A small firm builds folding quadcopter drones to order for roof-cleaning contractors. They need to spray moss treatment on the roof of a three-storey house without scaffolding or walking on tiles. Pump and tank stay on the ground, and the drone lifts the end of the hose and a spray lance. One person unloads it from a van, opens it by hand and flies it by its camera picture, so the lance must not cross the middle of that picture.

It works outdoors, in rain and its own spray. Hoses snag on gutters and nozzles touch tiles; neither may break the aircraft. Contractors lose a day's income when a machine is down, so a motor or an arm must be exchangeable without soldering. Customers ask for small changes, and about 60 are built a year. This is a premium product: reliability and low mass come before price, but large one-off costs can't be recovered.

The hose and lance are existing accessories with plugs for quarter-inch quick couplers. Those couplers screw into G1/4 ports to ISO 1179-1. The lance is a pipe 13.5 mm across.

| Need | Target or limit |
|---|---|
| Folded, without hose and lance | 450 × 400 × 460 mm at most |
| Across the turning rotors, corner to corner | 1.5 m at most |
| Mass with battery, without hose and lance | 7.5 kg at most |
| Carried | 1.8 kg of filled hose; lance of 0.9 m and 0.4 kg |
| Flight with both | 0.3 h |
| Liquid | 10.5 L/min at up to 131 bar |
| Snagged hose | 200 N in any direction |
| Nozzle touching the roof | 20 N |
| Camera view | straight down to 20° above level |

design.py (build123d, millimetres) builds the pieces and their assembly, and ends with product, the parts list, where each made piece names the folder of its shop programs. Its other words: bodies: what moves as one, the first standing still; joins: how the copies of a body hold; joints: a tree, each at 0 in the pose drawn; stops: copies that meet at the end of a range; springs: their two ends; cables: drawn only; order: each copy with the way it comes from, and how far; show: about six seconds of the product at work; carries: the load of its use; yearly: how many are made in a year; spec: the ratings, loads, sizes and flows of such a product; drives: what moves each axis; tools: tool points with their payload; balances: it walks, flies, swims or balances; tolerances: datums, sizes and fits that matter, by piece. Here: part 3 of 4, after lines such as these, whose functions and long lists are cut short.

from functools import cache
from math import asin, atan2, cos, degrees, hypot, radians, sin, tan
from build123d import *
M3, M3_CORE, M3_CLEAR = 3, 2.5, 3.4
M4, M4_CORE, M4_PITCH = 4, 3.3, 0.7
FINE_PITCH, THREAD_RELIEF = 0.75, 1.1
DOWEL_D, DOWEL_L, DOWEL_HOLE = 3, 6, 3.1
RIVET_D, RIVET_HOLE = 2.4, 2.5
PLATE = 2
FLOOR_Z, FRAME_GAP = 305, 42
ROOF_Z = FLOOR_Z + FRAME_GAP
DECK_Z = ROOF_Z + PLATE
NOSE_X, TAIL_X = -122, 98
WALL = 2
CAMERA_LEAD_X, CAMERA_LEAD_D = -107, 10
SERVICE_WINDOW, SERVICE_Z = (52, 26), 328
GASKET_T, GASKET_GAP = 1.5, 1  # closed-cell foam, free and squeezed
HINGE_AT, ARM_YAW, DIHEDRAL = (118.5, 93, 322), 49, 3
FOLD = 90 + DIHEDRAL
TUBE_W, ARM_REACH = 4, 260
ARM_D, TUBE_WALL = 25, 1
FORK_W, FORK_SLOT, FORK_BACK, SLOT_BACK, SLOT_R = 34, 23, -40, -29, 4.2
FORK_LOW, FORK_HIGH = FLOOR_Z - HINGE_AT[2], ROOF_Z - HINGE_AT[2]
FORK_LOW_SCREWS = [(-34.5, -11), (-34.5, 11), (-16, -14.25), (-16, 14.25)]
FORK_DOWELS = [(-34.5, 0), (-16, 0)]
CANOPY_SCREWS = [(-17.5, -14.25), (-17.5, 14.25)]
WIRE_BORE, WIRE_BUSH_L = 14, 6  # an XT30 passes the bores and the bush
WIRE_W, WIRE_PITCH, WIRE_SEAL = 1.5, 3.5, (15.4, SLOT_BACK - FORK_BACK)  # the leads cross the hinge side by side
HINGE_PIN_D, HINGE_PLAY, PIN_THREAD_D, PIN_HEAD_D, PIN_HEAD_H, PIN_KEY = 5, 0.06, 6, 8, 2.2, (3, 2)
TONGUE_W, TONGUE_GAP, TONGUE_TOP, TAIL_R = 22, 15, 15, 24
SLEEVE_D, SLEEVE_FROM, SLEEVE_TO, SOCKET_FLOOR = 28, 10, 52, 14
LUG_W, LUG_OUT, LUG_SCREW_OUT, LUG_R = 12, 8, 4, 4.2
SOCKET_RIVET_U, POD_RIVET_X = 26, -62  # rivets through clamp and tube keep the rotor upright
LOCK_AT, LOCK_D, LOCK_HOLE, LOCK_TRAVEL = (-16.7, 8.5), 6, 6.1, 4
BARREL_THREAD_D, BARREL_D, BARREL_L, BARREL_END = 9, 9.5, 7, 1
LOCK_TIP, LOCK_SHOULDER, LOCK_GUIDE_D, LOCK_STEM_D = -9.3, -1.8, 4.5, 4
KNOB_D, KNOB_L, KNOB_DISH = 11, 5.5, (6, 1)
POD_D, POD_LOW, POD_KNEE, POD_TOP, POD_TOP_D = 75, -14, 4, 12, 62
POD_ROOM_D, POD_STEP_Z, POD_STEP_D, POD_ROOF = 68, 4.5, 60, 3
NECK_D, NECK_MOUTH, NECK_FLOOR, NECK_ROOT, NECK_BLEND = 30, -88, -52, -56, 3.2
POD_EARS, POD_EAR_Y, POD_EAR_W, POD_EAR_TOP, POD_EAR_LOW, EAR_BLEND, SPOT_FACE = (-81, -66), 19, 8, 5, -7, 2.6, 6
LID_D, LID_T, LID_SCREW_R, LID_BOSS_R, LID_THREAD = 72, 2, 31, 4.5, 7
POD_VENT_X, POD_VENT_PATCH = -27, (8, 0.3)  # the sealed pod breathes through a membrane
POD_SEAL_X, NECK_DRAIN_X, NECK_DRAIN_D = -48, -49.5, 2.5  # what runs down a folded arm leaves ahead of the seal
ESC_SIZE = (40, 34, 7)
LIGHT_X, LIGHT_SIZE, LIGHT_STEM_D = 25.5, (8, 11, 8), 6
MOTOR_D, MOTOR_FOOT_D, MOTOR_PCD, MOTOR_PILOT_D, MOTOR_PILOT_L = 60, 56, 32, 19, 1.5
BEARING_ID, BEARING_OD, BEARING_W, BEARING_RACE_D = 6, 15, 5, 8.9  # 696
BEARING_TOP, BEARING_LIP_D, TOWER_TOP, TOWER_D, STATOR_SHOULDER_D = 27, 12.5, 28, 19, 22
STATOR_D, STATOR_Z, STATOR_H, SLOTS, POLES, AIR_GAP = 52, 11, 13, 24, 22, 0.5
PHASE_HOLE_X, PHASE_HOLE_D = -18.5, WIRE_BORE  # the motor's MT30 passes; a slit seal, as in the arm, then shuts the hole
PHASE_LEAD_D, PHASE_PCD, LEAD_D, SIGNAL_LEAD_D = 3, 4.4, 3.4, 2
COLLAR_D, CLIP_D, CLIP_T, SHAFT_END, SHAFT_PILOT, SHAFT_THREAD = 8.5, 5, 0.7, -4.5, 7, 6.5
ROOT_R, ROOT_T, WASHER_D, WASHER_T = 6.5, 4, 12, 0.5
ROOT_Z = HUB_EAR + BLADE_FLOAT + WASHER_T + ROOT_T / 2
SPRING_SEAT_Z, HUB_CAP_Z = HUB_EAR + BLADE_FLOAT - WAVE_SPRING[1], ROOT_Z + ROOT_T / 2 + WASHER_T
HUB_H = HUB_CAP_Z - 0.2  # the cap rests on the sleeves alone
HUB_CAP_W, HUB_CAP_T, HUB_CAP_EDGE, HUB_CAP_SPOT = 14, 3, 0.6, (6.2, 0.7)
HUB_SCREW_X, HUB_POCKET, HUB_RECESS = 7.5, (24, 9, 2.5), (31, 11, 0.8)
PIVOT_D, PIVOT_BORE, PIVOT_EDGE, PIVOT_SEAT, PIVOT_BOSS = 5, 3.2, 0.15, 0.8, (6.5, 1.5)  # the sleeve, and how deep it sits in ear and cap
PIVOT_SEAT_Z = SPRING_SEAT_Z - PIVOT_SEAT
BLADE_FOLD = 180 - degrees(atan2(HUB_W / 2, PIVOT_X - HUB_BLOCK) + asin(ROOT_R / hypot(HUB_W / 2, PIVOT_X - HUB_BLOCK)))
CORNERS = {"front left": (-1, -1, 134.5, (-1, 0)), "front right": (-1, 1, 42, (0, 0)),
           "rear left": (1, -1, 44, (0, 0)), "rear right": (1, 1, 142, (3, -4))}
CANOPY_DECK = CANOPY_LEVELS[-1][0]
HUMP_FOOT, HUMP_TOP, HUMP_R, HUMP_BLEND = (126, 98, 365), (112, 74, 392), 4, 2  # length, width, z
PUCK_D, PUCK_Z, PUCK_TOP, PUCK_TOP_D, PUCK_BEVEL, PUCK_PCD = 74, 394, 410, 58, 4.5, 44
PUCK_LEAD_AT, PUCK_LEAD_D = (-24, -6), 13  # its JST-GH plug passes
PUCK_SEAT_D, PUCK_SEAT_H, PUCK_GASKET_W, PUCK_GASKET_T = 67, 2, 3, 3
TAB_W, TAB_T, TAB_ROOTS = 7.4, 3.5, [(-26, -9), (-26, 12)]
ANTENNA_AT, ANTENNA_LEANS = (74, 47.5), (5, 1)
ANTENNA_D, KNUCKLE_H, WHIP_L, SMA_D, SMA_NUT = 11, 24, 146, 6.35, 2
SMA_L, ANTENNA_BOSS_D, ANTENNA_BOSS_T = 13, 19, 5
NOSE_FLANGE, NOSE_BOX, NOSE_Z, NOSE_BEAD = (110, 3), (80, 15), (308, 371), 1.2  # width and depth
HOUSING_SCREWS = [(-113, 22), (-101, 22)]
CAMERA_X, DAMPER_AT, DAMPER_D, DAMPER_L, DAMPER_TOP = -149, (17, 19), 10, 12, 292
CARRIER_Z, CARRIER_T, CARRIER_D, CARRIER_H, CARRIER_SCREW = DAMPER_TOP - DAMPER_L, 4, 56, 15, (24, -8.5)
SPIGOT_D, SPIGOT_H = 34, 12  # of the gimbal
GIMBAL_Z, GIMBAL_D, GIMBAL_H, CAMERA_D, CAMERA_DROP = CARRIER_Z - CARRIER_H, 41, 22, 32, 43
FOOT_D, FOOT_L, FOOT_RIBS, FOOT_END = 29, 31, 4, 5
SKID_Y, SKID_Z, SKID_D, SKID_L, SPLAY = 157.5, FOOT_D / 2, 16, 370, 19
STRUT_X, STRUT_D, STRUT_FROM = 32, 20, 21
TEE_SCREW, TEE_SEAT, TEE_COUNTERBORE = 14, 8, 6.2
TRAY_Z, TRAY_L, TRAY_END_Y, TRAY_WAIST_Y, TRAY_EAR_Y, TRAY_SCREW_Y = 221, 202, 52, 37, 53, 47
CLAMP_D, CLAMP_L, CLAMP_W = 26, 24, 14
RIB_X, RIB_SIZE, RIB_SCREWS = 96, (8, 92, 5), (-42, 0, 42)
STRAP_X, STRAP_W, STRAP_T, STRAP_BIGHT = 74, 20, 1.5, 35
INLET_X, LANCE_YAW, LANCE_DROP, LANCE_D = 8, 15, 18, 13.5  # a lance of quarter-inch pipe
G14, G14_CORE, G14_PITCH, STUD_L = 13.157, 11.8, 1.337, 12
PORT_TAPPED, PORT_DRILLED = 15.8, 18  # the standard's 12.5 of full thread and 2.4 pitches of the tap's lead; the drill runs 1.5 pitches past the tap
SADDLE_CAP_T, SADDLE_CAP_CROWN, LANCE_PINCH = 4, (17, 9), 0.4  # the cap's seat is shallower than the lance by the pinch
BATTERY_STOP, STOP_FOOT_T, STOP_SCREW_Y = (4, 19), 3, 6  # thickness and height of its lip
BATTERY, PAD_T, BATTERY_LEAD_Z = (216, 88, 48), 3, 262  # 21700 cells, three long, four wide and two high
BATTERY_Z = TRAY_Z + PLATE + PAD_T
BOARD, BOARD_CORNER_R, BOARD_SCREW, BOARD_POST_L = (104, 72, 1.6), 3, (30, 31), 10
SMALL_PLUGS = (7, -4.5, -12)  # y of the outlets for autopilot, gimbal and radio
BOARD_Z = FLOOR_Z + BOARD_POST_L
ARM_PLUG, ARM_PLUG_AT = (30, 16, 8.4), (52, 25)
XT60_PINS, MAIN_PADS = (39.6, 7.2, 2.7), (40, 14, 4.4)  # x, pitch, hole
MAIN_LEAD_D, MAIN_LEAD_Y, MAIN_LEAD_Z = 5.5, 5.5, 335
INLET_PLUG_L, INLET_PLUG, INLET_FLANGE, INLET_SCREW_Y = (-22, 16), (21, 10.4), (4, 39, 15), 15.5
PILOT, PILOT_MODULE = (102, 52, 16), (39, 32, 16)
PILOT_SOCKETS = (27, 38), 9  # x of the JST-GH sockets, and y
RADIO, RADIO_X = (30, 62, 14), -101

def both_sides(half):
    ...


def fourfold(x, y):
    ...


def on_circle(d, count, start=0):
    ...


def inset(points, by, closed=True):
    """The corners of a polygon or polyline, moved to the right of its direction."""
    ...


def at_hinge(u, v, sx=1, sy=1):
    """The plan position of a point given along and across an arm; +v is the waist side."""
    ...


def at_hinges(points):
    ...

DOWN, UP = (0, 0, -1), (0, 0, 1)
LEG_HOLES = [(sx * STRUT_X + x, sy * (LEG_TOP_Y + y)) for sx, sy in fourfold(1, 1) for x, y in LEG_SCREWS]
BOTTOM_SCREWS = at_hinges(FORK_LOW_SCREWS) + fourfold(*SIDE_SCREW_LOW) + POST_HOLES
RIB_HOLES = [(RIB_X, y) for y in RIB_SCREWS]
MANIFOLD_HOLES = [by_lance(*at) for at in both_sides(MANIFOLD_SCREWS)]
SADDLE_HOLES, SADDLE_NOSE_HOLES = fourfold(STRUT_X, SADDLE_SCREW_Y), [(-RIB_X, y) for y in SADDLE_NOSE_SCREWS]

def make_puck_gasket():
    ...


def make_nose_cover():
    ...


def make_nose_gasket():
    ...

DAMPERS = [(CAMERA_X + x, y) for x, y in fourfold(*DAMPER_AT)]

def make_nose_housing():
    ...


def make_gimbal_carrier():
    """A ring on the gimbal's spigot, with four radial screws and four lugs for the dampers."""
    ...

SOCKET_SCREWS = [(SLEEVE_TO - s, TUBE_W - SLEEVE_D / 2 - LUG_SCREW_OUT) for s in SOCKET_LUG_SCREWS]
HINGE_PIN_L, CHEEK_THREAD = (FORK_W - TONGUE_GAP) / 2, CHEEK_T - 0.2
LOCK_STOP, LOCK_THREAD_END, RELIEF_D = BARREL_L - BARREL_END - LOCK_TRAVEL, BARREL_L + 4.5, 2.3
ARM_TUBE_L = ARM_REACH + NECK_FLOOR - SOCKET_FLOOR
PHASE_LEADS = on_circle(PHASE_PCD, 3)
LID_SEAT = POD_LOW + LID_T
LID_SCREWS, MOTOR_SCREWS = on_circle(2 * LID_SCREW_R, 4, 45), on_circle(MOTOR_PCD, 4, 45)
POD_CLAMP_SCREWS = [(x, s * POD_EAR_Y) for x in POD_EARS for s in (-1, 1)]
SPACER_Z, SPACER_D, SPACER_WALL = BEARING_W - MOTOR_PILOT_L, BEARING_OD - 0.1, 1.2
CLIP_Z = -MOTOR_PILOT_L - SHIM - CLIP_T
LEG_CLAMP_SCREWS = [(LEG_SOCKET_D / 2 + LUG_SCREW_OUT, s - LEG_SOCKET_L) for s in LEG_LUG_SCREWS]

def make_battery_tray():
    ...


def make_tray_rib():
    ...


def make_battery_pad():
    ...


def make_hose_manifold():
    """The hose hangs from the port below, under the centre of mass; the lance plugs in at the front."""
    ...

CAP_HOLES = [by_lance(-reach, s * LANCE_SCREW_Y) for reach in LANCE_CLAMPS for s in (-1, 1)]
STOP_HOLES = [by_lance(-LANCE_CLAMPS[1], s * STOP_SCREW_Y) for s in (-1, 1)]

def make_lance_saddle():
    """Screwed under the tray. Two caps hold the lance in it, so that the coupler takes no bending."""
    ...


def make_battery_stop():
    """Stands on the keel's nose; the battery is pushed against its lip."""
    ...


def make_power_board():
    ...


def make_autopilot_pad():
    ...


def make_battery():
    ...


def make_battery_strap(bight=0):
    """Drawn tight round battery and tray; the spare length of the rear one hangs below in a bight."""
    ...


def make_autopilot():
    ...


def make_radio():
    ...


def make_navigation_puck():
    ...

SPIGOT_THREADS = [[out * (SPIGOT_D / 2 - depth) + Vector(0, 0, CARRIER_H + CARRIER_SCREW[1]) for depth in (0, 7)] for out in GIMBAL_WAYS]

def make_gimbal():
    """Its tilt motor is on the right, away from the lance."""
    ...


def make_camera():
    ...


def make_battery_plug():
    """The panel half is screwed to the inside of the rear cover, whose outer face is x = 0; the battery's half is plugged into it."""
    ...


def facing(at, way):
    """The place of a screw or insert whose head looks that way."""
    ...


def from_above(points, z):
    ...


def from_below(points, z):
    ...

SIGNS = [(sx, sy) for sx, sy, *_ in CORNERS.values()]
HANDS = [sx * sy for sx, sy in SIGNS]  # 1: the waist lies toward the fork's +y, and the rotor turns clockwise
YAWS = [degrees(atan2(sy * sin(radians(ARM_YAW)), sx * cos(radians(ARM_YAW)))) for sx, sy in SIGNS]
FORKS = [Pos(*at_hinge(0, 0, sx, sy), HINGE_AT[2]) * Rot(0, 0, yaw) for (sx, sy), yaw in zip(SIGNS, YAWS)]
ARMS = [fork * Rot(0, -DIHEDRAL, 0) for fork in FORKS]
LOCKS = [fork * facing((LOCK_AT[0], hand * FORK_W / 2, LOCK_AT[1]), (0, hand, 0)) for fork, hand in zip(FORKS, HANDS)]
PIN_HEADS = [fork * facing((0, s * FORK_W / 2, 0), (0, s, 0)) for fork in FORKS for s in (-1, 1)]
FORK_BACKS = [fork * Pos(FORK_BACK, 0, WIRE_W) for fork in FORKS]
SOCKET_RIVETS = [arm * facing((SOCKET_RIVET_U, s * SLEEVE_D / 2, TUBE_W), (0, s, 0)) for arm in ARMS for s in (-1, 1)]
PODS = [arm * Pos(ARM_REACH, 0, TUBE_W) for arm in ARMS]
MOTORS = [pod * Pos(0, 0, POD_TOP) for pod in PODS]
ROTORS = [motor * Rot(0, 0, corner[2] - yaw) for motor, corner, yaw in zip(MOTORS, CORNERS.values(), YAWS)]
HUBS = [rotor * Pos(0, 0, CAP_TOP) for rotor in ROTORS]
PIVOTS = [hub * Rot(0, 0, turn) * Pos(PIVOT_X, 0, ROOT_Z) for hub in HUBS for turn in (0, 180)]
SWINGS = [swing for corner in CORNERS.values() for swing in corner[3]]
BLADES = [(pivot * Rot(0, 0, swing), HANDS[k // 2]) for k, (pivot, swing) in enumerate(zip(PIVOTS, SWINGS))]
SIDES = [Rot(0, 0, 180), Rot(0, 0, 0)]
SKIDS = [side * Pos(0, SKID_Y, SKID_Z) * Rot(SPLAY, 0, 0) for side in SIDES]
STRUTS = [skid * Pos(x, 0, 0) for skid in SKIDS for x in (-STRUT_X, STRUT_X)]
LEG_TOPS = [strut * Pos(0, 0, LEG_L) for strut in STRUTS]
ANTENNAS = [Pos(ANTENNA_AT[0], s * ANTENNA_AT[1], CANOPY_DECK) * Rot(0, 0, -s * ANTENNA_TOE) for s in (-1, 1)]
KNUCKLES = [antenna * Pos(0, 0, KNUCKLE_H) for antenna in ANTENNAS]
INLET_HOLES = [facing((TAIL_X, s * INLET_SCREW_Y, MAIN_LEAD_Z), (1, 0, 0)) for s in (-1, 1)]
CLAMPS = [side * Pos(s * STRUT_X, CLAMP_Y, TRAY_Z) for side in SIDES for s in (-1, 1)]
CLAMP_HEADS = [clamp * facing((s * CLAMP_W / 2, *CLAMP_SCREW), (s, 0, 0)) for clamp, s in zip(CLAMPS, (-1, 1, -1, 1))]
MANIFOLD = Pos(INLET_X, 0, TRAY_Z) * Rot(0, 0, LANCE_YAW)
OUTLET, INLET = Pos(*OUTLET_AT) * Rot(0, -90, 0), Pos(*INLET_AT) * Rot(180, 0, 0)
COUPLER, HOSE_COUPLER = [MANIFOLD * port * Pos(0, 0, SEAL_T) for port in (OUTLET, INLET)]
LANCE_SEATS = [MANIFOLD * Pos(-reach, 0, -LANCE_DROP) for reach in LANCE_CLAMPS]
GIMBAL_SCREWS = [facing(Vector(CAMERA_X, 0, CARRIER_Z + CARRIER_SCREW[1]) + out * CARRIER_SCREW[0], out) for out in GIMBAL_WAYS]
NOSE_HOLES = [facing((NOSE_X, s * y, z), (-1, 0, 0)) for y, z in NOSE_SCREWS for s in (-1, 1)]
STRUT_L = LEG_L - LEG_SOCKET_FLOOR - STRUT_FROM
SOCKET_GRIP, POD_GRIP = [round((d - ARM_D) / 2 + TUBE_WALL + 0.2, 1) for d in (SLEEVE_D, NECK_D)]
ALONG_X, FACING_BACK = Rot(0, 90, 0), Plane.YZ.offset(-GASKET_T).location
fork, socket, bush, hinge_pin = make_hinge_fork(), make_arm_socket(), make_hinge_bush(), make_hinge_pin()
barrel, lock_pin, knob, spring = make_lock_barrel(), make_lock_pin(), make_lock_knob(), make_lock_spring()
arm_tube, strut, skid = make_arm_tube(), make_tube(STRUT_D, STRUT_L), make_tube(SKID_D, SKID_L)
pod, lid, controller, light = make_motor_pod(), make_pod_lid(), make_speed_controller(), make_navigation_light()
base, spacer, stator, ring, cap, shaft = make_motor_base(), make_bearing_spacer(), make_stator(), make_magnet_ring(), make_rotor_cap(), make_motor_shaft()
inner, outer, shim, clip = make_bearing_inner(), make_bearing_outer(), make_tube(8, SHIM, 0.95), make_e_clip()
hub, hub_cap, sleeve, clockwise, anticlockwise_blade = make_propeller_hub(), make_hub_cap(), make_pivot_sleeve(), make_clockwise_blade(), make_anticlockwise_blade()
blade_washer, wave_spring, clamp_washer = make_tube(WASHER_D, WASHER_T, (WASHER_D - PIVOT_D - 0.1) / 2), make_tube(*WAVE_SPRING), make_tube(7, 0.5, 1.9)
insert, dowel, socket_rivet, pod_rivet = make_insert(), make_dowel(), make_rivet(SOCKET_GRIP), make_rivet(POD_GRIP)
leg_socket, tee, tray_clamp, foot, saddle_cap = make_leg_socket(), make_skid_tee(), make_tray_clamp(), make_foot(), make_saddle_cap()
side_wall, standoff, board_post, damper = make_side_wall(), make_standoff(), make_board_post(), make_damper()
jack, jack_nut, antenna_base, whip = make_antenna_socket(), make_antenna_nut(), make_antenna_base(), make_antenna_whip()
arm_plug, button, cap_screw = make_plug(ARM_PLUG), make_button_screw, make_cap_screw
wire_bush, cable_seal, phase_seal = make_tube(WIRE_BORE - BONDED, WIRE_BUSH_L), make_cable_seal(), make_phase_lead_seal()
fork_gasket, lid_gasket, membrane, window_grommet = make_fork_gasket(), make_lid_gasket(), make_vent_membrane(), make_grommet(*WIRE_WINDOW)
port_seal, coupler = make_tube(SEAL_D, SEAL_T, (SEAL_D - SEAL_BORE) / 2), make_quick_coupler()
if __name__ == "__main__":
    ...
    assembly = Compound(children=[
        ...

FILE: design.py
        *[place * cap_screw(12) for place in from_above(at_hinges(CANOPY_SCREWS), DECK_Z + TAB_T)],  # Canopy screw
        Pos(NOSE_X, 0, SERVICE_Z) * FACING_BACK * make_nose_gasket(),  # Nose gasket-1
        Pos(NOSE_X, 0, 0) * make_nose_cover(),  # Nose cover-1
        *[place * insert for place in NOSE_HOLES],  # Nose insert
        *[place * Pos(0, 0, NOSE_FLANGE[1]) * button(8) for place in NOSE_HOLES],  # Nose screw
        Pos(0, 0, PUCK_Z - PUCK_SEAT_H) * make_puck_gasket(),  # Puck gasket-1
        Pos(0, 0, PUCK_Z) * make_navigation_puck(),  # Navigation puck-1
        *[place * button(8) for place in from_below(on_circle(PUCK_PCD, 3), HUMP_TOP[2] - WALL)],  # Puck screw
        *[place * Pos(0, 0, -ANTENNA_BOSS_T) * jack for place in ANTENNAS],  # Antenna socket
        *[place * jack_nut for place in ANTENNAS],  # Antenna nut
        *[place * antenna_base for place in KNUCKLES],  # Antenna base
        *[place * Rot(0, lean, 0) * whip for place, lean in zip(KNUCKLES, ANTENNA_LEANS)],  # Antenna whip
        Pos(0, 0, FLOOR_Z - PLATE) * make_nose_housing(),  # Nose housing-1
        *[place * insert for place in from_above(both_sides(HOUSING_SCREWS), FLOOR_Z - PLATE) + from_below(DAMPERS, DAMPER_TOP)],  # Housing insert
        *[place * button(8) for place in from_above(both_sides(HOUSING_SCREWS), FLOOR_Z)],  # Housing screw
        *[place * damper for place in from_above(DAMPERS, DAMPER_TOP)],  # Camera damper
        Pos(CAMERA_X, 0, CARRIER_Z) * make_gimbal_carrier(),  # Gimbal carrier-1
        *[place * button(8) for place in from_below(DAMPERS, CARRIER_Z - CARRIER_T)],  # Carrier screw
        Pos(CAMERA_X, 0, GIMBAL_Z) * make_gimbal(),  # Gimbal-1
        Pos(CAMERA_X, 0, GIMBAL_Z - CAMERA_DROP) * make_camera(),  # Camera-1
        *[place * cap_screw(12) for place in GIMBAL_SCREWS],  # Gimbal screw
        *[place * board_post for place in from_above(fourfold(*BOARD_SCREW), FLOOR_Z)],  # Board post
        *[place * button(6) for place in from_below(fourfold(*BOARD_SCREW), FLOOR_Z - PLATE) + from_above(fourfold(*BOARD_SCREW), BOARD_Z + BOARD[2])],  # Board screw
        Pos(0, 0, BOARD_Z) * make_power_board(),  # Power board-1
        *[place * arm_plug for place in from_above(fourfold(*ARM_PLUG_AT), BOARD_Z + BOARD[2])],  # Arm plug
        Pos(TAIL_X, 0, MAIN_LEAD_Z) * make_battery_plug(),  # Battery plug-1
        *[place * button(6) for place in INLET_HOLES],  # Plug screw
        Pos(0, 0, DECK_Z) * make_autopilot_pad(),  # Autopilot pad-1
        Pos(0, 0, DECK_Z + PAD_T) * make_autopilot(),  # Autopilot-1
        Pos(RADIO_X, 0, DECK_Z) * make_radio(),  # Radio-1
        *[place * fork for place in FORKS],  # Hinge fork
        *[place * Pos(u, v, FORK_LOW - PLATE + 0.2) * dowel for place in FORKS for u, v in FORK_DOWELS],  # Fork dowel
        *[place * FACING_BACK * fork_gasket for place in FORK_BACKS],  # Fork gasket
        *[place * ALONG_X * cable_seal for place in FORK_BACKS],  # Cable seal
        *[place * hinge_pin for place in PIN_HEADS],  # Hinge pin
        *[place * barrel for place in LOCKS],  # Lock barrel
        *[place * Pos(0, 0, LOCK_SHOULDER) * spring for place in LOCKS],  # Lock spring
        *[place * lock_pin for place in LOCKS],  # Lock pin
        *[place * Pos(0, 0, BARREL_L) * knob for place in LOCKS],  # Lock knob
        *[place * socket for place in ARMS],  # Arm socket
        *[place * facing((0, s * TONGUE_W / 2, 0), (0, s, 0)) * bush for place in ARMS for s in (-1, 1)],  # Hinge bush
        *[place * facing((u, -LUG_W / 2, w), (0, -1, 0)) * cap_screw(12) for place in ARMS for u, w in SOCKET_SCREWS],  # Socket screw
        *[place * Pos(SOCKET_FLOOR, 0, TUBE_W) * ALONG_X * arm_tube for place in ARMS],  # Arm tube
        *[place * socket_rivet for place in SOCKET_RIVETS],  # Socket rivet
        *[place * facing((POD_RIVET_X, 0, -NECK_D / 2), DOWN) * pod_rivet for place in PODS],  # Pod rivet
        *[place * Pos(SLEEVE_FROM, 0, TUBE_W) * ALONG_X * wire_bush for place in ARMS],  # Cable bush
        *[place * Pos(POD_SEAL_X, 0, 0) * ALONG_X * Rot(0, 0, 90) * cable_seal for place in PODS],  # Pod cable seal
        *[place * Pos(PHASE_HOLE_X, 0, -POD_ROOF) * phase_seal for place in MOTORS],  # Phase lead seal
        *[place * pod for place in PODS],  # Motor pod
        *[place * screw * cap_screw(12) for place in PODS for screw in from_above(POD_CLAMP_SCREWS, POD_EAR_TOP)],  # Pod screw
        *[place * Pos(0, 0, POD_LOW) * lid for place in PODS],  # Pod lid
        *[place * Pos(0, 0, LID_SEAT + GASKET_GAP - GASKET_T) * lid_gasket for place in PODS],  # Lid gasket
        *[place * Pos(POD_VENT_X, 0, LID_SEAT) * membrane for place in PODS],  # Vent membrane
        *[place * screw * button(8) for place in PODS for screw in from_below(LID_SCREWS, POD_LOW)],  # Lid screw
        *[place * Pos(0, 0, POD_LOW + LID_T) * controller for place in PODS],  # Speed controller
        *[place * Pos(LIGHT_X, 0, POD_LOW) * light for place in PODS],  # Navigation light
        *[place * base for place in MOTORS],  # Motor base
        *[place * screw * button(8) for place in MOTORS for screw in from_below(MOTOR_SCREWS, -POD_ROOF)],  # Motor screw with thread lock
        *[place * stator for place in MOTORS],  # Motor stator

        *[place * Pos(0, 0, z) * outer for place in MOTORS for z in (BEARING_TOP - BEARING_W, -MOTOR_PILOT_L)],  # Bearing outer ring
        *[place * Pos(0, 0, z) * inner for place in ROTORS for z in (BEARING_TOP - BEARING_W, -MOTOR_PILOT_L)],  # Bearing inner ring
        *[place * Pos(0, 0, SPACER_Z) * spacer for place in MOTORS],  # Bearing spacer
        *[place * shaft for place in ROTORS],  # Motor shaft
        *[place * Pos(0, 0, CLIP_Z + CLIP_T) * shim for place in ROTORS],  # Shaft shim
        *[place * Pos(0, 0, CLIP_Z) * clip for place in ROTORS],  # Shaft clip
        *[place * ring for place in ROTORS],  # Magnet ring
        *[place * cap for place in ROTORS],  # Rotor cap
        *[place * hub for place in HUBS],  # Propeller hub
        *[place * Pos(s * HUB_SCREW_X, 0, HUB_H - HUB_POCKET[2]) * cap_screw(12) for place in HUBS for s in (-1, 1)],  # Hub screw with thread lock
        *[place * Pos(0, 0, HUB_H - HUB_POCKET[2]) * button(6, M4, 2.5) for place in HUBS],  # Shaft screw with thread lock
        *[place * clockwise for place, hand in BLADES if hand > 0],  # Clockwise propeller blade
        *[place * anticlockwise_blade for place, hand in BLADES if hand < 0],  # Anticlockwise propeller blade
        *[place * Pos(0, 0, z) * blade_washer for place in PIVOTS for z in (-ROOT_T / 2 - WASHER_T, ROOT_T / 2)],  # Friction washer
        *[place * Pos(0, 0, SPRING_SEAT_Z - ROOT_Z) * wave_spring for place in PIVOTS],  # Wave spring
        *[place * Pos(0, 0, PIVOT_SEAT_Z - ROOT_Z) * sleeve for place in PIVOTS],  # Pivot sleeve
        *[place * Pos(0, 0, HUB_CAP_Z) * hub_cap for place in HUBS],  # Hub cap
        *[place * Pos(0, 0, HUB_CAP_Z + HUB_CAP_T - HUB_CAP_SPOT[1] - ROOT_Z) * button(14) for place in PIVOTS],  # Pivot bolt with thread lock
        *[place * Pos(-SKID_L / 2, 0, 0) * ALONG_X * skid for place in SKIDS],  # Skid
        *[place * facing((s * (SKID_L / 2 + FOOT_END - FOOT_L), 0, 0), (s, 0, 0)) * foot for place in SKIDS for s in (-1, 1)],  # Foot
        *[place * tee for place in STRUTS],  # Skid tee
        *[place * facing((0, TEE_SEAT, TEE_SCREW), (0, 1, 0)) * cap_screw(16) for place in STRUTS],  # Tee screw
        *[place * Pos(0, 0, STRUT_FROM) * strut for place in STRUTS],  # Strut
        *[place * leg_socket for place in LEG_TOPS],  # Leg socket
        *[place * facing((-LUG_W / 2, y, z), (-1, 0, 0)) * cap_screw(12) for place in LEG_TOPS for y, z in LEG_CLAMP_SCREWS],  # Leg clamp screw
        *[place * button(8) for place in from_above(LEG_HOLES, FLOOR_Z)],  # Leg screw
        *[place * tray_clamp for place in CLAMPS],  # Tray clamp
        *[place * facing((0, 0, -CLAMP_W), DOWN) * insert for place in CLAMP_HEADS],  # Pinch insert
        *[place * clamp_washer for place in CLAMP_HEADS],  # Pinch washer
        *[place * Pos(0, 0, 0.5) * cap_screw(16) for place in CLAMP_HEADS],  # Pinch screw
        *[side * Pos(x, TRAY_SCREW_Y, TRAY_Z) * insert for side in SIDES for x in (-STRUT_X, STRUT_X)],  # Clamp insert
        Pos(0, 0, TRAY_Z) * make_battery_tray(),  # Battery tray-1
        *[side * Pos(x, TRAY_SCREW_Y, TRAY_Z + PLATE) * button(8) for side in SIDES for x in (-STRUT_X, STRUT_X)],  # Tray screw
        Pos(RIB_X, 0, TRAY_Z - RIB_SIZE[2]) * make_tray_rib(),  # Tray rib-1
        *[place * button(6) for place in from_above(RIB_HOLES, TRAY_Z + PLATE)],  # Rib screw
        MANIFOLD * make_hose_manifold(),  # Hose manifold-1
        *[place * button(8) for place in from_above(MANIFOLD_HOLES, TRAY_Z + PLATE)],  # Manifold screw
        *[MANIFOLD * port * port_seal for port in (OUTLET, INLET)],  # Coupler seal
        COUPLER * coupler,  # Lance coupler-1
        HOSE_COUPLER * coupler,  # Hose coupling-1
        Pos(0, 0, TRAY_Z) * make_lance_saddle(),  # Lance saddle-1
        *[place * button(8) for place in from_above(SADDLE_HOLES + SADDLE_NOSE_HOLES, TRAY_Z + PLATE)],  # Saddle screw
        *[place * saddle_cap for place in LANCE_SEATS],  # Saddle cap
        *[place * button(10) for place in from_below(CAP_HOLES, TRAY_Z - LANCE_DROP - SADDLE_CAP_T)],  # Saddle cap screw
        Pos(0, 0, TRAY_Z) * make_battery_stop(),  # Battery stop-1
        *[place * button(8) for place in from_above(STOP_HOLES, TRAY_Z + STOP_FOOT_T)],  # Stop screw
        Pos(0, 0, TRAY_Z + PLATE) * make_battery_pad(),  # Battery pad-1
        Pos(0, 0, BATTERY_Z) * make_battery(),  # Battery-1
        Pos(-STRAP_X, 0, TRAY_Z) * make_battery_strap(),  # Front battery strap-1
        Pos(STRAP_X, 0, TRAY_Z) * make_battery_strap(STRAP_BIGHT),  # Battery strap-1
    ])

# ---------------------------------------------------------------- product
ALU, HARD_ALU, STAINLESS, SPRING_STAINLESS, NYLON = "aluminium 6061-T6", "aluminium 7075-T6", "stainless steel 420", "stainless spring steel 301", "PA12"
BLACK, GREY, RED, BRIGHT, CARBON, COVER = "#26262c anodised", "#403f49 anodised", "#c81e3c anodised", "aluminium", "#403f49 plastic", "#2c2d34 plastic"


def point(place, at=(0, 0, 0)):
    return [round(v, 3) for v in (place * Pos(*at)).position]


def way(place, along=UP):
    return [round(v, 5) for v in (place * Pos(*along)).position - place.position]


def made(name, material, finish, **more):
    return {name: {"folder": name.lower().replace(" ", "_"), "material": material, "finish": finish, **more}}


def bought(name, what, finish=None, grams=None, **more):
    return {name: {"bought": what, **({"finish": finish} if finish else {}), **({"grams": grams} if grams else {}), **more}}


def thread(male, start, end, d=M3, pitch=0.5):
    return {"male": male, "d": d, "pitch": pitch, "from": start, "to": end}


def cheek_threads(d, u, w):
    return [thread(False, [u, s * FORK_W / 2, w], [u, s * FORK_SLOT / 2, w], d, FINE_PITCH) for s in (-1, 1)]


def carbon_tube(name, d, length, more=""):
    grams = round(1.55e-3 * 3.14 * (d - TUBE_WALL) * TUBE_WALL * length)
    return bought(name, f"roll-wrapped carbon fibre tube {d} x {d - 2 * TUBE_WALL}, {length:.0f} long{more}", CARBON, grams, material="carbon fibre")


SMA_PITCH = 25.4 / 36
MOTOR = "frameless brushless outrunner motor 5213, 24 slots, 22 magnets, 160 rpm/V, 43 V 800 W"
GIMBAL = "camera gimbal, one axis, 12 V 5 W, brushless servo motor with encoder, tilts from 90 degrees down to 40 up"
ARM_SEAL = "slit three-hole sealing insert of an M20 cable gland"
ANTENNA = "whip antenna 2.4 GHz, SMA, with friction knuckle"
QUICK_COUPLER = "quarter-inch quick coupler, G1/4 male, 280 bar"
PIECES = (
    made("Bottom plate", HARD_ALU, GREY) | made("Top plate", HARD_ALU, GREY) | made("Battery tray", HARD_ALU, GREY)
    | made("Side wall", NYLON, "#35343c plastic") | made("Front wall", NYLON, COVER) | made("Rear cover", NYLON, COVER)
    | made("Canopy", NYLON, "#232a33 plastic") | made("Nose cover", NYLON, "#35343c plastic") | made("Nose housing", NYLON, COVER)
    | made("Gimbal carrier", NYLON, COVER) | made("Skid tee", ALU, BLACK) | made("Tray clamp", NYLON, COVER)
    | made("Lance saddle", ALU, BLACK) | made("Saddle cap", ALU, BLACK) | made("Fork gasket", "foam", "black foam") | made("Nose gasket", "foam", "black foam")
    | made("Canopy gasket", "foam", "black foam") | made("Autopilot pad", "foam", "black foam") | made("Puck gasket", "foam", "black foam")
    | made("Battery pad", "foam", "black foam") | made("Foot", "rubber EPDM", "black rubber")
    | made("Standoff", ALU, BLACK) | made("Board post", ALU, BLACK) | made("Tray rib", ALU, BLACK) | made("Leg socket", ALU, BLACK)
    | made("Hinge fork", ALU, BLACK, threads=cheek_threads(PIN_THREAD_D, 0, 0) + cheek_threads(BARREL_THREAD_D, *LOCK_AT))
    | made("Arm socket", ALU, BLACK) | made("Hinge bush", "phosphor bronze", "bronze") | made("Lock spring", "stainless steel 304", "stainless steel")
    | made("Hinge pin", STAINLESS, "stainless steel", threads=[thread(True, [0, 0, -CHEEK_THREAD], [0, 0, -THREAD_RELIEF], PIN_THREAD_D, FINE_PITCH)])
    | made("Lock barrel", ALU, RED, threads=[thread(True, [0, 0, -CHEEK_THREAD], [0, 0, -THREAD_RELIEF], BARREL_THREAD_D, FINE_PITCH)])
    | made("Lock pin", STAINLESS, "stainless steel", threads=[thread(True, [0, 0, LOCK_THREAD_END], [0, 0, BARREL_L + THREAD_RELIEF])])
    | made("Lock knob", ALU, RED, threads=[thread(False, [0, 0, 0], [0, 0, KNOB_L - KNOB_DISH[1]])])
    | made("Motor pod", ALU, BLACK) | made("Pod lid", ALU, BLACK) | made("Motor base", ALU, BRIGHT) | made("Rotor cap", ALU, BRIGHT)
    | made("Bearing spacer", ALU, BRIGHT) | made("Motor shaft", STAINLESS, "stainless steel") | made("Propeller hub", HARD_ALU, BLACK)
    | made("Hose manifold", ALU, BLACK, threads=[thread(False, point(port), point(port, (0, 0, -PORT_TAPPED)), G14, G14_PITCH) for port in (INLET, OUTLET)])
    | made("Power board", "FR4", "green")
    | made("Hub cap", HARD_ALU, BLACK) | made("Pivot sleeve", STAINLESS, "stainless steel") | made("Lid gasket", "foam", "black foam") | made("Battery stop", NYLON, COVER)
    | carbon_tube("Arm tube", ARM_D, ARM_TUBE_L, ", jig-drilled for three rivets") | carbon_tube("Strut", STRUT_D, STRUT_L) | carbon_tube("Skid", SKID_D, SKID_L)
    | bought("Motor stator", MOTOR, "copper", 125, material="electrical steel")
    | bought("Magnet ring", MOTOR, "#2b2a31 paint", 58, material="steel")
    # The bearings are ordered as S696-2RS: stainless, with a rubber lip seal on each side and waterproof grease.
    | bought("Bearing outer ring", "BEARING 696", material=STAINLESS) | bought("Bearing inner ring", "BEARING 696", material=STAINLESS)
    | bought("Shaft shim", "shim ring DIN 988 6 x 8 x 0.5", "stainless steel", material="stainless steel 304")
    | bought("Shaft clip", "DIN6799 5", "stainless steel", material=SPRING_STAINLESS)
    | bought("Speed controller", "potted sensorless speed controller, 12 cells, 25 A, DroneCAN, with XT30, MT30 and JST-GH plugs", "black plastic", 32)
    | bought("Navigation light", "LED navigation light 5 V 0.3 W", "#35343c plastic", 2)
    | bought("Clockwise propeller blade", "folding propeller blade 20 x 8, clockwise", "#45434f plastic", 21, material="PA6-GF30")
    | bought("Anticlockwise propeller blade", "folding propeller blade 20 x 8, anticlockwise", "#45434f plastic", 21, material="PA6-GF30")
    | bought("Friction washer", f"acetal shim washer {PIVOT_D} x {WASHER_D} x {WASHER_T}", "black plastic", material="acetal (POM)")
    | bought("Wave spring", "crest-to-crest wave spring washer with shim ends, bore 8, shaft 5, 2.8 free, 30 N at 1.8, 29 N/mm", "stainless steel", 0.2, material=SPRING_STAINLESS)
    | bought("Socket rivet", f"RIVET {RIVET_D}x{SOCKET_GRIP}", "blackened steel", material="stainless steel 304")
    | bought("Pod rivet", f"RIVET {RIVET_D}x{POD_GRIP}", "blackened steel", material="stainless steel 304")
    | bought("Battery", "lithium-ion battery 12S2P 43.2 V 10 Ah, 80 A, with fuse, protection and thermistor", "#2e2d35 plastic", 1800)
    | bought("Battery strap", "hook-and-loop webbing strap 20 x 450", "black fabric", 9, material="fabric", flexible=True)
    | bought("Front battery strap", "hook-and-loop webbing strap 20 x 350", "black fabric", 7, material="fabric", flexible=True)
    | bought("Battery plug", "XT90E panel connector pair, 45 A and 90 A peak, anti-spark", "black plastic", 18,
             threads=[thread(False, [-WALL, s * INLET_SCREW_Y, 0], [-WALL - INLET_FLANGE[0], s * INLET_SCREW_Y, 0]) for s in (-1, 1)])
    | bought("Arm plug", "XT60PW connector pair, 30 A and 60 A peak", "yellow plastic", 8)
    | bought("Cable bush", f"nylon tube 14 x 12, {WIRE_BUSH_L} long", "black plastic", material=NYLON)
    | bought("Cable seal", ARM_SEAL, "black rubber", material="rubber EPDM") | bought("Pod cable seal", ARM_SEAL, "black rubber", material="rubber EPDM")
    | bought("Phase lead seal", "slit sealing insert of an M20 cable gland, three holes of 3", "black rubber", material="rubber EPDM")
    | bought("Vent membrane", "self-adhesive breather vent, ePTFE laminated on a PET backing, 8 across, IP67", "white plastic", material="PET")
    | bought("Window grommet", "rubber grommet strip for 2 mm sheet, 240 long", "black rubber", material="rubber EPDM")
    | bought("Camera lead grommet", "rubber grommet 7 x 10 x 13 for 2 mm sheet", "black rubber", material="rubber EPDM")
    | bought("Coupler seal", "bonded seal G1/4, stainless ring with EPDM lip", "stainless steel", material="stainless steel 316")
    | bought("Autopilot", "flight controller 5 V 3 W with three inertial units and two barometers", "black plastic", 105)
    | bought("Radio", "control, telemetry and video radio 2.4 GHz, 12 V 4 W", "dark grey paint", 68)
    | bought("Navigation puck", "GNSS receiver with patch antenna and compass, 5 V 1 W", "#3c3b46 plastic", 50,
             threads=[thread(False, [x, y, 0], [x, y, 6]) for x, y in on_circle(PUCK_PCD, 3)])
    | bought("Antenna socket", "SMA bulkhead jack", "gold", 3, threads=[thread(True, [0, 0, SMA_L], [0, 0, 0], SMA_D, SMA_PITCH)])
    | bought("Antenna nut", "SMA nut 1/4-36", "gold", material="brass", threads=[thread(False, [0, 0, 0], [0, 0, SMA_NUT], SMA_D, SMA_PITCH)])
    | bought("Antenna base", ANTENNA, COVER, 6, threads=[thread(False, [0, 0, SMA_NUT - KNUCKLE_H], [0, 0, SMA_NUT - KNUCKLE_H + 7], SMA_D, SMA_PITCH)])
    | bought("Antenna whip", ANTENNA, COVER, 10)
    | bought("Gimbal", GIMBAL, "#d8d8e2 plastic", 60, threads=[thread(False, list(start), list(end)) for start, end in SPIGOT_THREADS])
    | bought("Camera", GIMBAL, "#d8d8e2 plastic", 35)
    # Four of 0.6 N/mm under 0.125 kg ring at 22 Hz; the rotors shake at 54 Hz and more.
    | bought("Camera damper", "soft hollow silicone bellows mount 10 x 12, 0.6 N/mm, M3 stud and M3 socket", "black rubber", 2, material="silicone",
             threads=[thread(True, [0, 0, 0], [0, 0, 5.5]), thread(False, [0, 0, -DAMPER_L], [0, 0, 5 - DAMPER_L])])
    | bought("Lance coupler", QUICK_COUPLER, "dark grey paint", 45, material="stainless steel 316", threads=[thread(True, [0, 0, 0], [0, 0, -STUD_L], G14, G14_PITCH)])
    # The hose hangs from this by its plug, under the centre of mass. It stays on if the hose snags, and the ground crew tends the hose.
    | bought("Hose coupling", QUICK_COUPLER, "dark grey paint", 45, material="stainless steel 316", threads=[thread(True, [0, 0, 0], [0, 0, -STUD_L], G14, G14_PITCH)]))
# All screws are A2 stainless, some blackened. Those that go into metal take medium thread lock, and so do hinge pins, lock barrels and lock knobs.
for standard, finish, names in (
        ("INSERT M3x6", None, ["Wall insert", "Nose insert", "Housing insert", "Clamp insert", "Pinch insert"]),
        ("ISO7380 M3x6", "stainless steel", ["Board screw", "Rib screw", "Plug screw"]),
        ("ISO7380 M3x8", "stainless steel", ["Bottom plate screw", "Top plate screw", "Nose screw", "Puck screw", "Housing screw", "Carrier screw",
                                             "Lid screw", "Motor screw with thread lock", "Leg screw", "Tray screw", "Manifold screw", "Saddle screw", "Stop screw"]),
        ("ISO7380 M3x10", "stainless steel", ["Saddle cap screw"]), ("ISO7380 M3x14", "stainless steel", ["Pivot bolt with thread lock"]),
        ("ISO7380 M4x6", "stainless steel", ["Shaft screw with thread lock"]),
        ("ISO4762 M3x12", "blackened steel", ["Canopy screw", "Socket screw", "Pod screw", "Hub screw with thread lock", "Gimbal screw"]),
        ("ISO4762 M3x12", "stainless steel", ["Leg clamp screw"]), ("ISO4762 M3x16", "stainless steel", ["Tee screw", "Pinch screw"]),
        ("ISO7089 M3", "stainless steel", ["Pinch washer"]), (f"ISO2338 {DOWEL_D}x{DOWEL_L}", "stainless steel", ["Fork dowel"])):
    for name in names:
        PIECES |= bought(name, standard, finish, material="stainless steel 304" if finish else "brass")


def copies(name, k, each=1):
    """The k-th set of copies of a piece, counted from 0."""
    return [f"{name}-{k * each + n + 1}" for n in range(each)]


def one(name, k):
    return copies(name, k)[0]


def put(what, along=UP, travel=30):
    return {"put": [what] if isinstance(what, str) else what, "from": list(along), "travel": travel}


def group(name, first, *steps):
    return {"group": name, "steps": [{"put": [first]}, *steps]}


def screwed_down(step, holes):
    """A piece is put on the bottom plate and screwed from below before the next one comes."""
    return [step, put([one("Bottom plate screw", BOTTOM_SCREWS.index(at)) for at in holes], DOWN, 15)]


def run(body, place, corners, r):
    """The stations of a cable along straight runs between corners, with a bend of radius r at each."""
    corners = [Vector(corner) for corner in corners]
    ways = [(b - a).normalized() for a, b in zip(corners, corners[1:])]
    stations = [(corners[0], ways[0])]
    for corner, before, after in zip(corners[1:], ways, ways[1:]):
        half = radians(before.get_angle(after)) / 2
        middle = corner + (after - before).normalized() * (r / cos(half) - r)
        stations += [(corner - before * r * tan(half), before), *[(middle, before + after)] * (half > 0.4), (corner + after * r * tan(half), after)]
    stations.append((corners[-1], ways[-1]))
    apart = [a for a, b in zip(stations, stations[1:]) if (a[0] - b[0]).length > 0.1] + stations[-1:]
    return [[body, point(place, at), way(place, along.normalized())] for at, along in apart]


def cable(d, colour, through):
    return {"d": d, "finish": f"{colour} rubber", "through": through}


def frame_cable(d, colour, *corners):
    return cable(d, colour, run("frame", Location(), corners, 3 * d))


AHEAD, ASTERN = (-1, 0, 0), (1, 0, 0)
SOCKET_Z = DECK_Z + PAD_T + PILOT[2] - 4
SUPPLY_LOOP = [(NECK_FLOOR, 0), (-31, 0), (-3, -28), (15.5, -28), (15.5, -7), (4.5, -7)]  # in the pod, to the controller's plugs
SIGNAL_LOOP = [(NECK_FLOOR, 0), (-27, 0), (-2, -25), (12.5, -25), (12.5, -12.5), (4.5, -12.5)]
PHASE_LOOP, PHASE_LOOP_Z = [(PHASE_HOLE_X, 0), (PHASE_HOLE_X, 14.5), (-7.5, 25.5), (15.3, 25.5), (15.3, 3), (4, 3)], -1.5
bodies, joins, joints, stops, springs, drives, cables = {"frame": []}, [], [], [], [], [], []
fork_steps, arm_steps, propeller_steps = [], [], []
stow, release, fold, spin = {}, {}, {}, {}

for k, corner in enumerate(CORNERS):
    (sx, sy), hand, fork_at, arm_at, pod_at, lock_at = SIGNS[k], HANDS[k], FORKS[k], ARMS[k], PODS[k], LOCKS[k]
    arm, rotor, lock = f"{corner} arm", f"{corner} rotor", f"{corner} lock"
    outers, inners, bushes = copies("Bearing outer ring", k, 2), copies("Bearing inner ring", k, 2), copies("Hinge bush", k, 2)
    blades = copies("Clockwise propeller blade" if hand > 0 else "Anticlockwise propeller blade", k // 2, 2)
    washers, waves = copies("Friction washer", k, 4), copies("Wave spring", k, 2)
    sleeves, bolts = copies("Pivot sleeve", k, 2), copies("Pivot bolt with thread lock", k, 2)
    pins, rivets, dowels = copies("Hinge pin", k, 2), copies("Socket rivet", k, 2), copies("Fork dowel", k, 2)
    up, down, out, aside = way(pod_at), way(pod_at, DOWN), way(pod_at, ASTERN), way(lock_at)
    own = lambda *names: [one(name, k) for name in names]

    bodies[arm] = (own("Arm socket", "Arm tube", "Motor pod", "Pod lid", "Speed controller", "Navigation light", "Motor base", "Motor stator", "Bearing spacer")
                   + own("Phase lead seal", "Cable bush", "Pod cable seal", "Lid gasket", "Vent membrane", "Pod rivet") + rivets + bushes + outers
                   + copies("Socket screw", k, 2) + copies("Pod screw", k, 4) + copies("Lid screw", k, 4) + copies("Motor screw with thread lock", k, 4))
    bodies[rotor] = (own("Rotor cap", "Magnet ring", "Motor shaft", "Shaft shim", "Shaft clip", "Propeller hub", "Hub cap", "Shaft screw with thread lock")
                     + inners + washers + waves + sleeves + bolts + copies("Hub screw with thread lock", k, 2))
    bodies[lock] = own("Lock pin", "Lock knob")
    # The stator is bonded with retaining compound, the speed controller with thermal adhesive, the light with sealant.
    # The motor's foot is bedded in flange sealant, not drawn, and its sealed bearings shut the hole for the shaft.
    joins += [own(a, b) + [how] for a, b, how in (
        ("Arm tube", "Arm socket", "clamp"), ("Arm tube", "Motor pod", "clamp"), ("Speed controller", "Pod lid", "glue"),
        ("Navigation light", "Pod lid", "glue"), ("Motor stator", "Motor base", "glue"), ("Magnet ring", "Rotor cap", "press"),
        ("Motor shaft", "Rotor cap", "press"), ("Shaft clip", "Motor shaft", "snap"), ("Phase lead seal", "Motor pod", "press"),
        ("Cable bush", "Arm socket", "glue"), ("Pod cable seal", "Motor pod", "press"), ("Cable seal", "Hinge fork", "press"), ("Fork gasket", "Hinge fork", "glue"),
        ("Phase lead seal", "Motor base", "press"), ("Lid gasket", "Motor pod", "glue"), ("Vent membrane", "Pod lid", "glue"))]
    joins += [[copy, one(seat, k), "press"] for pair, seat in ((bushes, "Arm socket"), (outers, "Motor base"), (inners, "Motor shaft"), (dowels, "Hinge fork")) for copy in pair]

    # For transport the hub is turned across the arm, and its blades are laid back along the tube.
    stowed = {rotor: round((YAWS[k] + 90 - CORNERS[corner][2] + 180) % 360 - 180, 1)}
    for n, blade in enumerate(blades):
        name, pivot, swing = f"{corner} blade {n + 1}", PIVOTS[2 * k + n], SWINGS[2 * k + n]
        ends = [round(s * BLADE_FOLD - swing, 1) for s in (-1, 1)]
        bodies[name], stowed[name] = [blade], (90, -90)[n] - swing
        joints.append({"name": name, "type": "hinge", "on": rotor, "moves": name, "at": point(pivot), "axis": up, "range": ends, "holds_by": [washers[2 * n + 1], blade]})
        stops += [{"joint": name, "at": end, "between": [blade, one("Propeller hub", k)]} for end in ends]
    # Thrust presses the socket's tail on the fork's floor. Open, the lock pin is in the tail's hole; folded, it drops in behind the tail's flat.
    # The knob is pulled only to leave either end: in between the pin rides on the tail's cheek, and it clicks home by itself.
    joints[-2:-2] = [
        {"name": lock, "type": "slide", "on": "frame", "moves": lock, "at": point(lock_at), "axis": aside, "range": [0, LOCK_TRAVEL]},
        {"name": arm, "type": "hinge", "on": "frame", "moves": arm, "at": point(fork_at), "axis": way(fork_at, (0, 1, 0)), "range": [0, FOLD],
         "after": {**stowed, lock: LOCK_TRAVEL}, "holds_by": own("Lock pin", "Arm socket")},
        {"name": rotor, "type": "hinge", "on": arm, "moves": rotor, "at": point(MOTORS[k]), "axis": up}]
    stops += [{"joint": arm, "at": end, "between": own("Arm socket", "Hinge fork")} for end in (0, FOLD)]
    stops += [{"joint": lock, "at": 0, "between": own("Lock knob", "Lock barrel")}, {"joint": lock, "at": LOCK_TRAVEL, "between": own("Lock pin", "Lock barrel")}]
    springs.append({"copy": one("Lock spring", k), "from": [lock, point(lock_at, (0, 0, LOCK_SHOULDER))], "to": ["frame", point(lock_at, (0, 0, BARREL_L - BARREL_END))]})
    drives.append({"joint": rotor, "by": own("Motor stator", "Magnet ring"), "rated": 0.6, "peak": 1.1, "speed": 36000})
    stow |= stowed
    release[lock], fold[arm], spin[rotor] = LOCK_TRAVEL, FOLD, -hand * 1440

    # The three leads share a braided sleeve, not drawn, from the fork's seal into the tube. They cross the hinge on its axis, so that they are
    # as long folded as open, and bend at 11 mm. In the pod they and the phase leads lie in a loop, which lets the lid down by 45 mm.
    def in_hull(u, v, w=WIRE_W):
        return *at_hinge(u, v, sx, sy), HINGE_AT[2] + w

    def down_the_arm(v, loop, z, r):
        """From the fork's seal across the hinge, with a quarter twist along the tube, through the pod's seal and round the pod."""
        twist = v * cos(radians(45))
        return (run("frame", fork_at, [(SLOT_BACK, v, WIRE_W), (-SLEEVE_FROM, v, WIRE_W)], r)
                + run(arm, arm_at, [(SLEEVE_FROM, v, TUBE_W - 1), (SLEEVE_TO, v, TUBE_W - 1)], r)
                + run(arm, pod_at, [(-140, twist, twist), (-130, twist, twist)], r)
                + run(arm, pod_at, [(*at, v) for at in loop[:2]] + [(*at, z) for at in loop[2:]], r))
    plug_x, plug_z = ARM_PLUG_AT[0] + ARM_PLUG[0] / 2, BOARD_Z + BOARD[2] + ARM_PLUG[2] / 2
    for s, colour in ((hand, "red"), (-hand, "black")):
        y, side = sy * (ARM_PLUG_AT[1] + XT60_PINS[1] / 2 * s), hand * s
        to_the_fork = [(sx * plug_x, y, plug_z), (sx * (plug_x + 13 - 2.5 * s), y, plug_z), in_hull(-54, s * WIRE_PITCH), in_hull(FORK_BACK, s * WIRE_PITCH)]
        cables.append(cable(LEAD_D, colour, run("frame", Location(), to_the_fork, 3 * LEAD_D)
                            + down_the_arm(side * WIRE_PITCH, SUPPLY_LOOP, side * 2.5, 3 * LEAD_D)))
    socket_x, socket_y = sx * PILOT_SOCKETS[0][1], sy * PILOT_SOCKETS[1]
    to_the_fork = [(socket_x, socket_y, SOCKET_Z), (socket_x, socket_y, SOCKET_Z + 13), (sx * 51, sy * 14, SOCKET_Z + 13), (sx * 62, sy * 19, DECK_Z + 8),
                   (sx * 64, sy * 20, ROOF_Z - 9), in_hull(-62, 0, 7), in_hull(-50, 0), in_hull(FORK_BACK, 0)]
    cables.append(cable(SIGNAL_LEAD_D, "white", run("frame", Location(), to_the_fork, 3 * SIGNAL_LEAD_D) + down_the_arm(0, SIGNAL_LOOP, 0, 3 * SIGNAL_LEAD_D)))
    for x, y in PHASE_LEADS:
        loop = [(PHASE_HOLE_X + x, y), *inset(PHASE_LOOP, x, closed=False)[1:]]
        corners = [(*loop[0], POD_TOP + STATOR_Z - 3)] + [(*at, PHASE_LOOP_Z + y) for at in loop]
        cables.append(cable(PHASE_LEAD_D, "black", run(arm, pod_at, corners, 3 * PHASE_LEAD_D)))
    cables.append(cable(1.2, "white", run(arm, pod_at, [(LIGHT_X, 0, LID_SEAT + 1), (LIGHT_X, 0, LID_SEAT + 5), (ESC_SIZE[0] / 2, 0, LID_SEAT + 5)], 3.6)))

    # A fork is pushed against the walls' hooks and drops on its dowels. The arm's leads are fed from the hull outward once the arm hangs in it;
    # then a seal is closed round them at each end and pushed home, and the lid is plugged and shut last.
    # The stator's leads go through base and pod with their plug on, and get their seal from inside the pod once the motor is screwed down.
    # The bell goes into the upper bearing while the bore under it is empty: a tube anvil in that bore backs the inner ring, and guides the shaft against the magnets' pull.
    # The lower bearing follows under a sleeve that bears on both its rings, with the base held by its four threads and the shaft's top on the anvil. No ball takes a pressing force.
    across, radial = way(arm_at, (0, 1, 0)), Vector(way(fork_at, ASTERN))
    back_across, inward = [-v for v in across], way(pod_at, AHEAD)
    fork_steps += [group(f"{corner} fork", one("Hinge fork", k), put(dowels, DOWN, 10), put(own("Fork gasket"), -radial, 10)),
                   *screwed_down({"put": [f"@{corner} fork"], "path": [[0, 0, PLATE + 0.5], list(radial * 40)]}, [at_hinge(u, v, sx, sy) for u, v in FORK_LOW_SCREWS])]
    arm_steps += [
        group(f"{corner} bell", one("Rotor cap", k), put(own("Motor shaft"), down, 20), put(own("Magnet ring"), down, 20)),
        group(f"{corner} motor", one("Motor base", k), put([outers[0], inners[0]], down, 35), put(own("Motor stator"), up), put(f"@{corner} bell", up, 45),
              put(own("Bearing spacer"), down), put([outers[1], inners[1]], down, 15), put(own("Shaft shim"), down, 10), put(own("Shaft clip"), way(ROTORS[k], AHEAD), 40)),
        group(f"{corner} boom", one("Motor pod", k), put(f"@{corner} motor", up, 15), put(copies("Motor screw with thread lock", k, 4), down),
              put(own("Phase lead seal"), down), put(own("Arm tube"), inward, 45), put(own("Pod rivet"), down, 15), put(copies("Pod screw", k, 4), up, 20),
              put(own("Arm socket"), inward, 45), put(rivets[0], back_across, 15), put(rivets[1], across, 15), put(copies("Socket screw", k, 2), back_across, 25),
              put(own("Cable bush"), inward, 45), put(bushes[0], back_across, 15), put(bushes[1], across, 15)),
        group(f"{corner} plunger", one("Lock barrel", k), put(own("Lock spring"), way(lock_at, DOWN), 15), put(own("Lock pin"), way(lock_at, DOWN), 20), put(own("Lock knob"), aside, 10)),
        group(f"{corner} lid", one("Pod lid", k), put(own("Speed controller", "Vent membrane"), up, 15), put(own("Navigation light"), down, 15)),
        put(f"@{corner} boom", out, 45), put(pins[0], back_across, 15), put(pins[1], across, 15), put(f"@{corner} plunger", aside, 15),
        put(own("Cable seal"), -radial, 18), {"put": own("Pod cable seal"), "path": [[20 * v for v in out], [30 * v for v in down]]},
        put(own("Lid gasket"), down, 10), put(f"@{corner} lid", down, 30), put(copies("Lid screw", k, 4), down, 15)]
    pivot_steps = [put(layer, up, 15) for layer in (sleeves, waves, washers[::2], blades, washers[1::2], own("Hub cap"), bolts)]
    propeller_steps += [group(f"{corner} propeller", one("Propeller hub", k), *pivot_steps), put(f"@{corner} propeller", up, 15),
                        put(copies("Hub screw with thread lock", k, 2) + own("Shaft screw with thread lock"), up, 20)]

# Each jack is turned until its whip folds toward the tail, and its nut is then tightened; the whip's plug takes thread lock.
for k, (side, lean) in enumerate(zip(("left", "right"), ANTENNA_LEANS)):
    whip_name = f"{side} antenna"
    bodies[whip_name] = [one("Antenna whip", k)]
    joints.append({"name": whip_name, "type": "hinge", "on": "frame", "moves": whip_name, "at": point(KNUCKLES[k]), "axis": way(KNUCKLES[k], (0, 1, 0)),
                   "range": [-lean, 90 - lean], "holds_by": [one("Antenna base", k), one("Antenna whip", k)]})
bodies["camera"] = ["Camera-1"]
joints.append({"name": "camera tilt", "type": "hinge", "on": "frame", "moves": "camera", "at": [CAMERA_X, 0, GIMBAL_Z - CAMERA_DROP], "axis": [0, 1, 0], "range": [-90, 40]})
drives.append({"joint": "camera tilt", "by": ["Gimbal-1", "Camera-1"], "rated": 0.03, "peak": 0.06, "speed": 90})

insert_seats = {"Wall insert": ["Side wall-1"] * 4 + ["Side wall-2"] * 4 + ["Front wall-1"] * 4 + ["Rear cover-1"] * 4, "Housing insert": ["Nose housing-1"] * 8,
                "Nose insert": ["Canopy-1"] * 2 + ["Front wall-1"] * 2, "Clamp insert": copies("Tray clamp", 0, 4), "Pinch insert": copies("Tray clamp", 0, 4)}
joins += [[one(name, k), seat, "press"] for name, seats in insert_seats.items() for k, seat in enumerate(seats)]
for k in range(4):
    joins += [[one("Foot", k), one("Skid", k // 2), "press"], [one("Skid tee", k), one("Skid", k // 2), "clamp"], [one("Skid tee", k), one("Strut", k), "clamp"],
              [one("Leg socket", k), one("Strut", k), "clamp"], [one("Tray clamp", k), one("Strut", k), "clamp"], [one("Arm plug", k), "Power board-1", "solder"]]

# Each XT pair is one piece, of which only the board's half is soldered; the radio sheds its heat to the plate through adhesive tape, not drawn
joins += [["Nose gasket-1", "Front wall-1", "glue"], ["Canopy gasket-1", "Top plate-1", "glue"],
          ["Autopilot pad-1", "Top plate-1", "glue"], ["Autopilot-1", "Autopilot pad-1", "glue"], ["Radio-1", "Top plate-1", "glue"],
          ["Battery pad-1", "Battery tray-1", "glue"]]
STRAPS = ["Front battery strap-1", "Battery strap-1"]
joins += [[strap, held, "tie"] for strap in STRAPS for held in ("Battery-1", "Battery tray-1")]

# Rails: 43.2 V (50.4 V full) from the battery, 22 A hovering with the hose and 77 A at full thrust. The power board has three 100 V converters of 1 A,
# each with its own fuse: 5 V for autopilot and puck (0.8 A), 12 V for the radio (0.33 A) and 12 V for the gimbal (0.42 A).
# Battery: two 10 AWG leads to the XT90 in the rear cover, which is the isolator; its own two leads are soldered into the board. The motor kill switch is on the handset.
# Each motor: three 16 AWG phase leads with an MT30 to the speed controller in its pod, which also feeds the navigation light; no brake, no encoder.
# Each speed controller: two 14 AWG leads from an XT60 on the board to its XT30 (19 A peak), and a DroneCAN lead from the autopilot to its JST-GH.
# These unplug under the pod's lid, so that an arm comes off by its two hinge pins.
# Autopilot: 5 V and the shunt's readings in one lead from the board; one lead each to the puck (5 V) and the radio.
# Radio and gimbal: a 12 V lead each from the board; a video and control lead between them; two coaxial leads to the antennas.
# The leads of puck and antennas lie in a loop under the hump, so that the canopy lifts 150 mm with them plugged.
RADIO_BACK, BOARD_FRONT, PILOT_FRONT, SMALL_PLUG_Z, LOOP_Z = RADIO_X + RADIO[0] / 2, -BOARD[0] / 2, -PILOT[0] / 2, BOARD_Z + 4, SOCKET_Z + 15
for s, colour in ((-1, "red"), (1, "black")):
    y, pad, (inside, outside) = s * MAIN_LEAD_Y, (MAIN_PADS[0], s * MAIN_PADS[1] / 2), (TAIL_X + x for x in INLET_PLUG_L)
    bend, low, jack = outside + 3 * MAIN_LEAD_D + 1, DECK_Z + 4.5, (ANTENNA_AT[0], s * ANTENNA_AT[1])
    cables += [
        frame_cable(MAIN_LEAD_D, colour, (inside, y, MAIN_LEAD_Z), (*pad, MAIN_LEAD_Z), (*pad, BOARD_Z + BOARD[2])),
        frame_cable(MAIN_LEAD_D, colour, (BATTERY[0] / 2, y, BATTERY_LEAD_Z), (bend, y, BATTERY_LEAD_Z), (bend, y, MAIN_LEAD_Z), (outside, y, MAIN_LEAD_Z)),
        frame_cable(1.8, "black", (RADIO_BACK, s * 26, DECK_Z + 8), (-72, s * 26, DECK_Z + 8), (-55, s * 32, low), (12, s * 32, low), (12, s * 33, LOOP_Z), (-12, s * 35, LOOP_Z),
                    (-12, s * 36, low), (45, s * 37, low), (*jack, low), (*jack, CANOPY_DECK - ANTENNA_BOSS_T - 7))]


def to_the_gimbal(y):
    return [(CAMERA_LEAD_X, y, SMALL_PLUG_Z), (CAMERA_LEAD_X, y, DAMPER_TOP - 2), (CAMERA_X, y, DAMPER_TOP - 2), (CAMERA_X, y, GIMBAL_Z + SPIGOT_H)]


pilot_y, gimbal_y, radio_y = SMALL_PLUGS
puck_socket = (-PILOT_SOCKETS[0][0], PILOT_SOCKETS[1])
cables += [
    frame_cable(3, "white", (BOARD_FRONT, pilot_y, SMALL_PLUG_Z), (-64, pilot_y, SMALL_PLUG_Z), (-64, pilot_y, DECK_Z + 11), (PILOT_FRONT, pilot_y, DECK_Z + 11)),
    frame_cable(2.4, "red", (BOARD_FRONT, radio_y, SMALL_PLUG_Z), (-72, radio_y, SMALL_PLUG_Z), (-72, radio_y, DECK_Z + 8), (RADIO_BACK, radio_y, DECK_Z + 8)),
    frame_cable(2.4, "red", (BOARD_FRONT, gimbal_y, SMALL_PLUG_Z), (-65, gimbal_y, SMALL_PLUG_Z), (-85, -1.5, SMALL_PLUG_Z), *to_the_gimbal(-1.5)),
    frame_cable(2.6, "black", (RADIO_BACK, 1.5, DECK_Z + 8), (-75, 1.5, DECK_Z + 8), (-75, 1.5, SMALL_PLUG_Z), *to_the_gimbal(1.5)),
    frame_cable(2.4, "white", (RADIO_BACK, -20, DECK_Z + 12), (-76, -20, DECK_Z + 12), (-60, -2, DECK_Z + 12), (PILOT_FRONT, -2, DECK_Z + 12)),
    frame_cable(3, "black", (*PUCK_LEAD_AT, PUCK_Z), *[(*at, LOOP_Z) for at in (PUCK_LEAD_AT, (PUCK_LEAD_AT[0], -27), (29, -27), (29, 27), (puck_socket[0], 27), puck_socket)],
                (*puck_socket, SOCKET_Z))]


def leg_steps(k):
    along, up, out = way(SKIDS[k], ASTERN), way(SKIDS[k]), way(SKIDS[k], (0, 1, 0))
    back, tees, feet = [-v for v in along], copies("Skid tee", k, 2), copies("Foot", k, 2)
    return group(("left leg", "right leg")[k], one("Skid", k), put(tees[0], back, 180), put(tees[1], along, 180), put(feet[0], back, 35), put(feet[1], along, 35),
                 put(copies("Strut", k, 2), up), put(copies("Tee screw", k, 2), out, 25),
                 *[put(f"@tray clamp {2 * k + n + 1}", up, 120) for n in (0, 1)])


def with_inserts(name, first, k, *more):
    inserts = copies("Wall insert", k, 4)
    low = [inserts[n] for n in ((0, 2) if k < 2 else (0, 1))]
    return group(name, first, put(low, DOWN, 15), put([copy for copy in inserts if copy not in low], UP, 15), *more)


# The manifold is screwed down with a lance plugged in and clamped, which lines it up with the saddle.
# The tray clamps slide on the struts until tray and hull have set their height and turn, and are pinched last.
# The walls and the battery plug's flange are bedded in silicone sealant, not drawn, against the plates and the cover.
order = [
    *[group(f"tray clamp {k + 1}", one("Tray clamp", k), put(one("Clamp insert", k), UP, 15), put(one("Pinch insert", k), way(head, DOWN), 15)) for k, head in enumerate(CLAMP_HEADS)],
    leg_steps(0), {"put": ["@left leg"]},
    group("saddle", "Lance saddle-1", put(copies("Saddle cap", 0, 2), DOWN, 10), put(copies("Saddle cap screw", 0, 4), DOWN, 15),
          put("Battery stop-1", UP, 10), put(copies("Stop screw", 0, 2), UP, 25)),
    group("manifold", "Hose manifold-1", *[put(copy, way(port), 15) for port, pair in ((COUPLER, ("Coupler seal-1", "Lance coupler-1")), (HOSE_COUPLER, ("Coupler seal-2", "Hose coupling-1")))
                                           for copy in pair]),
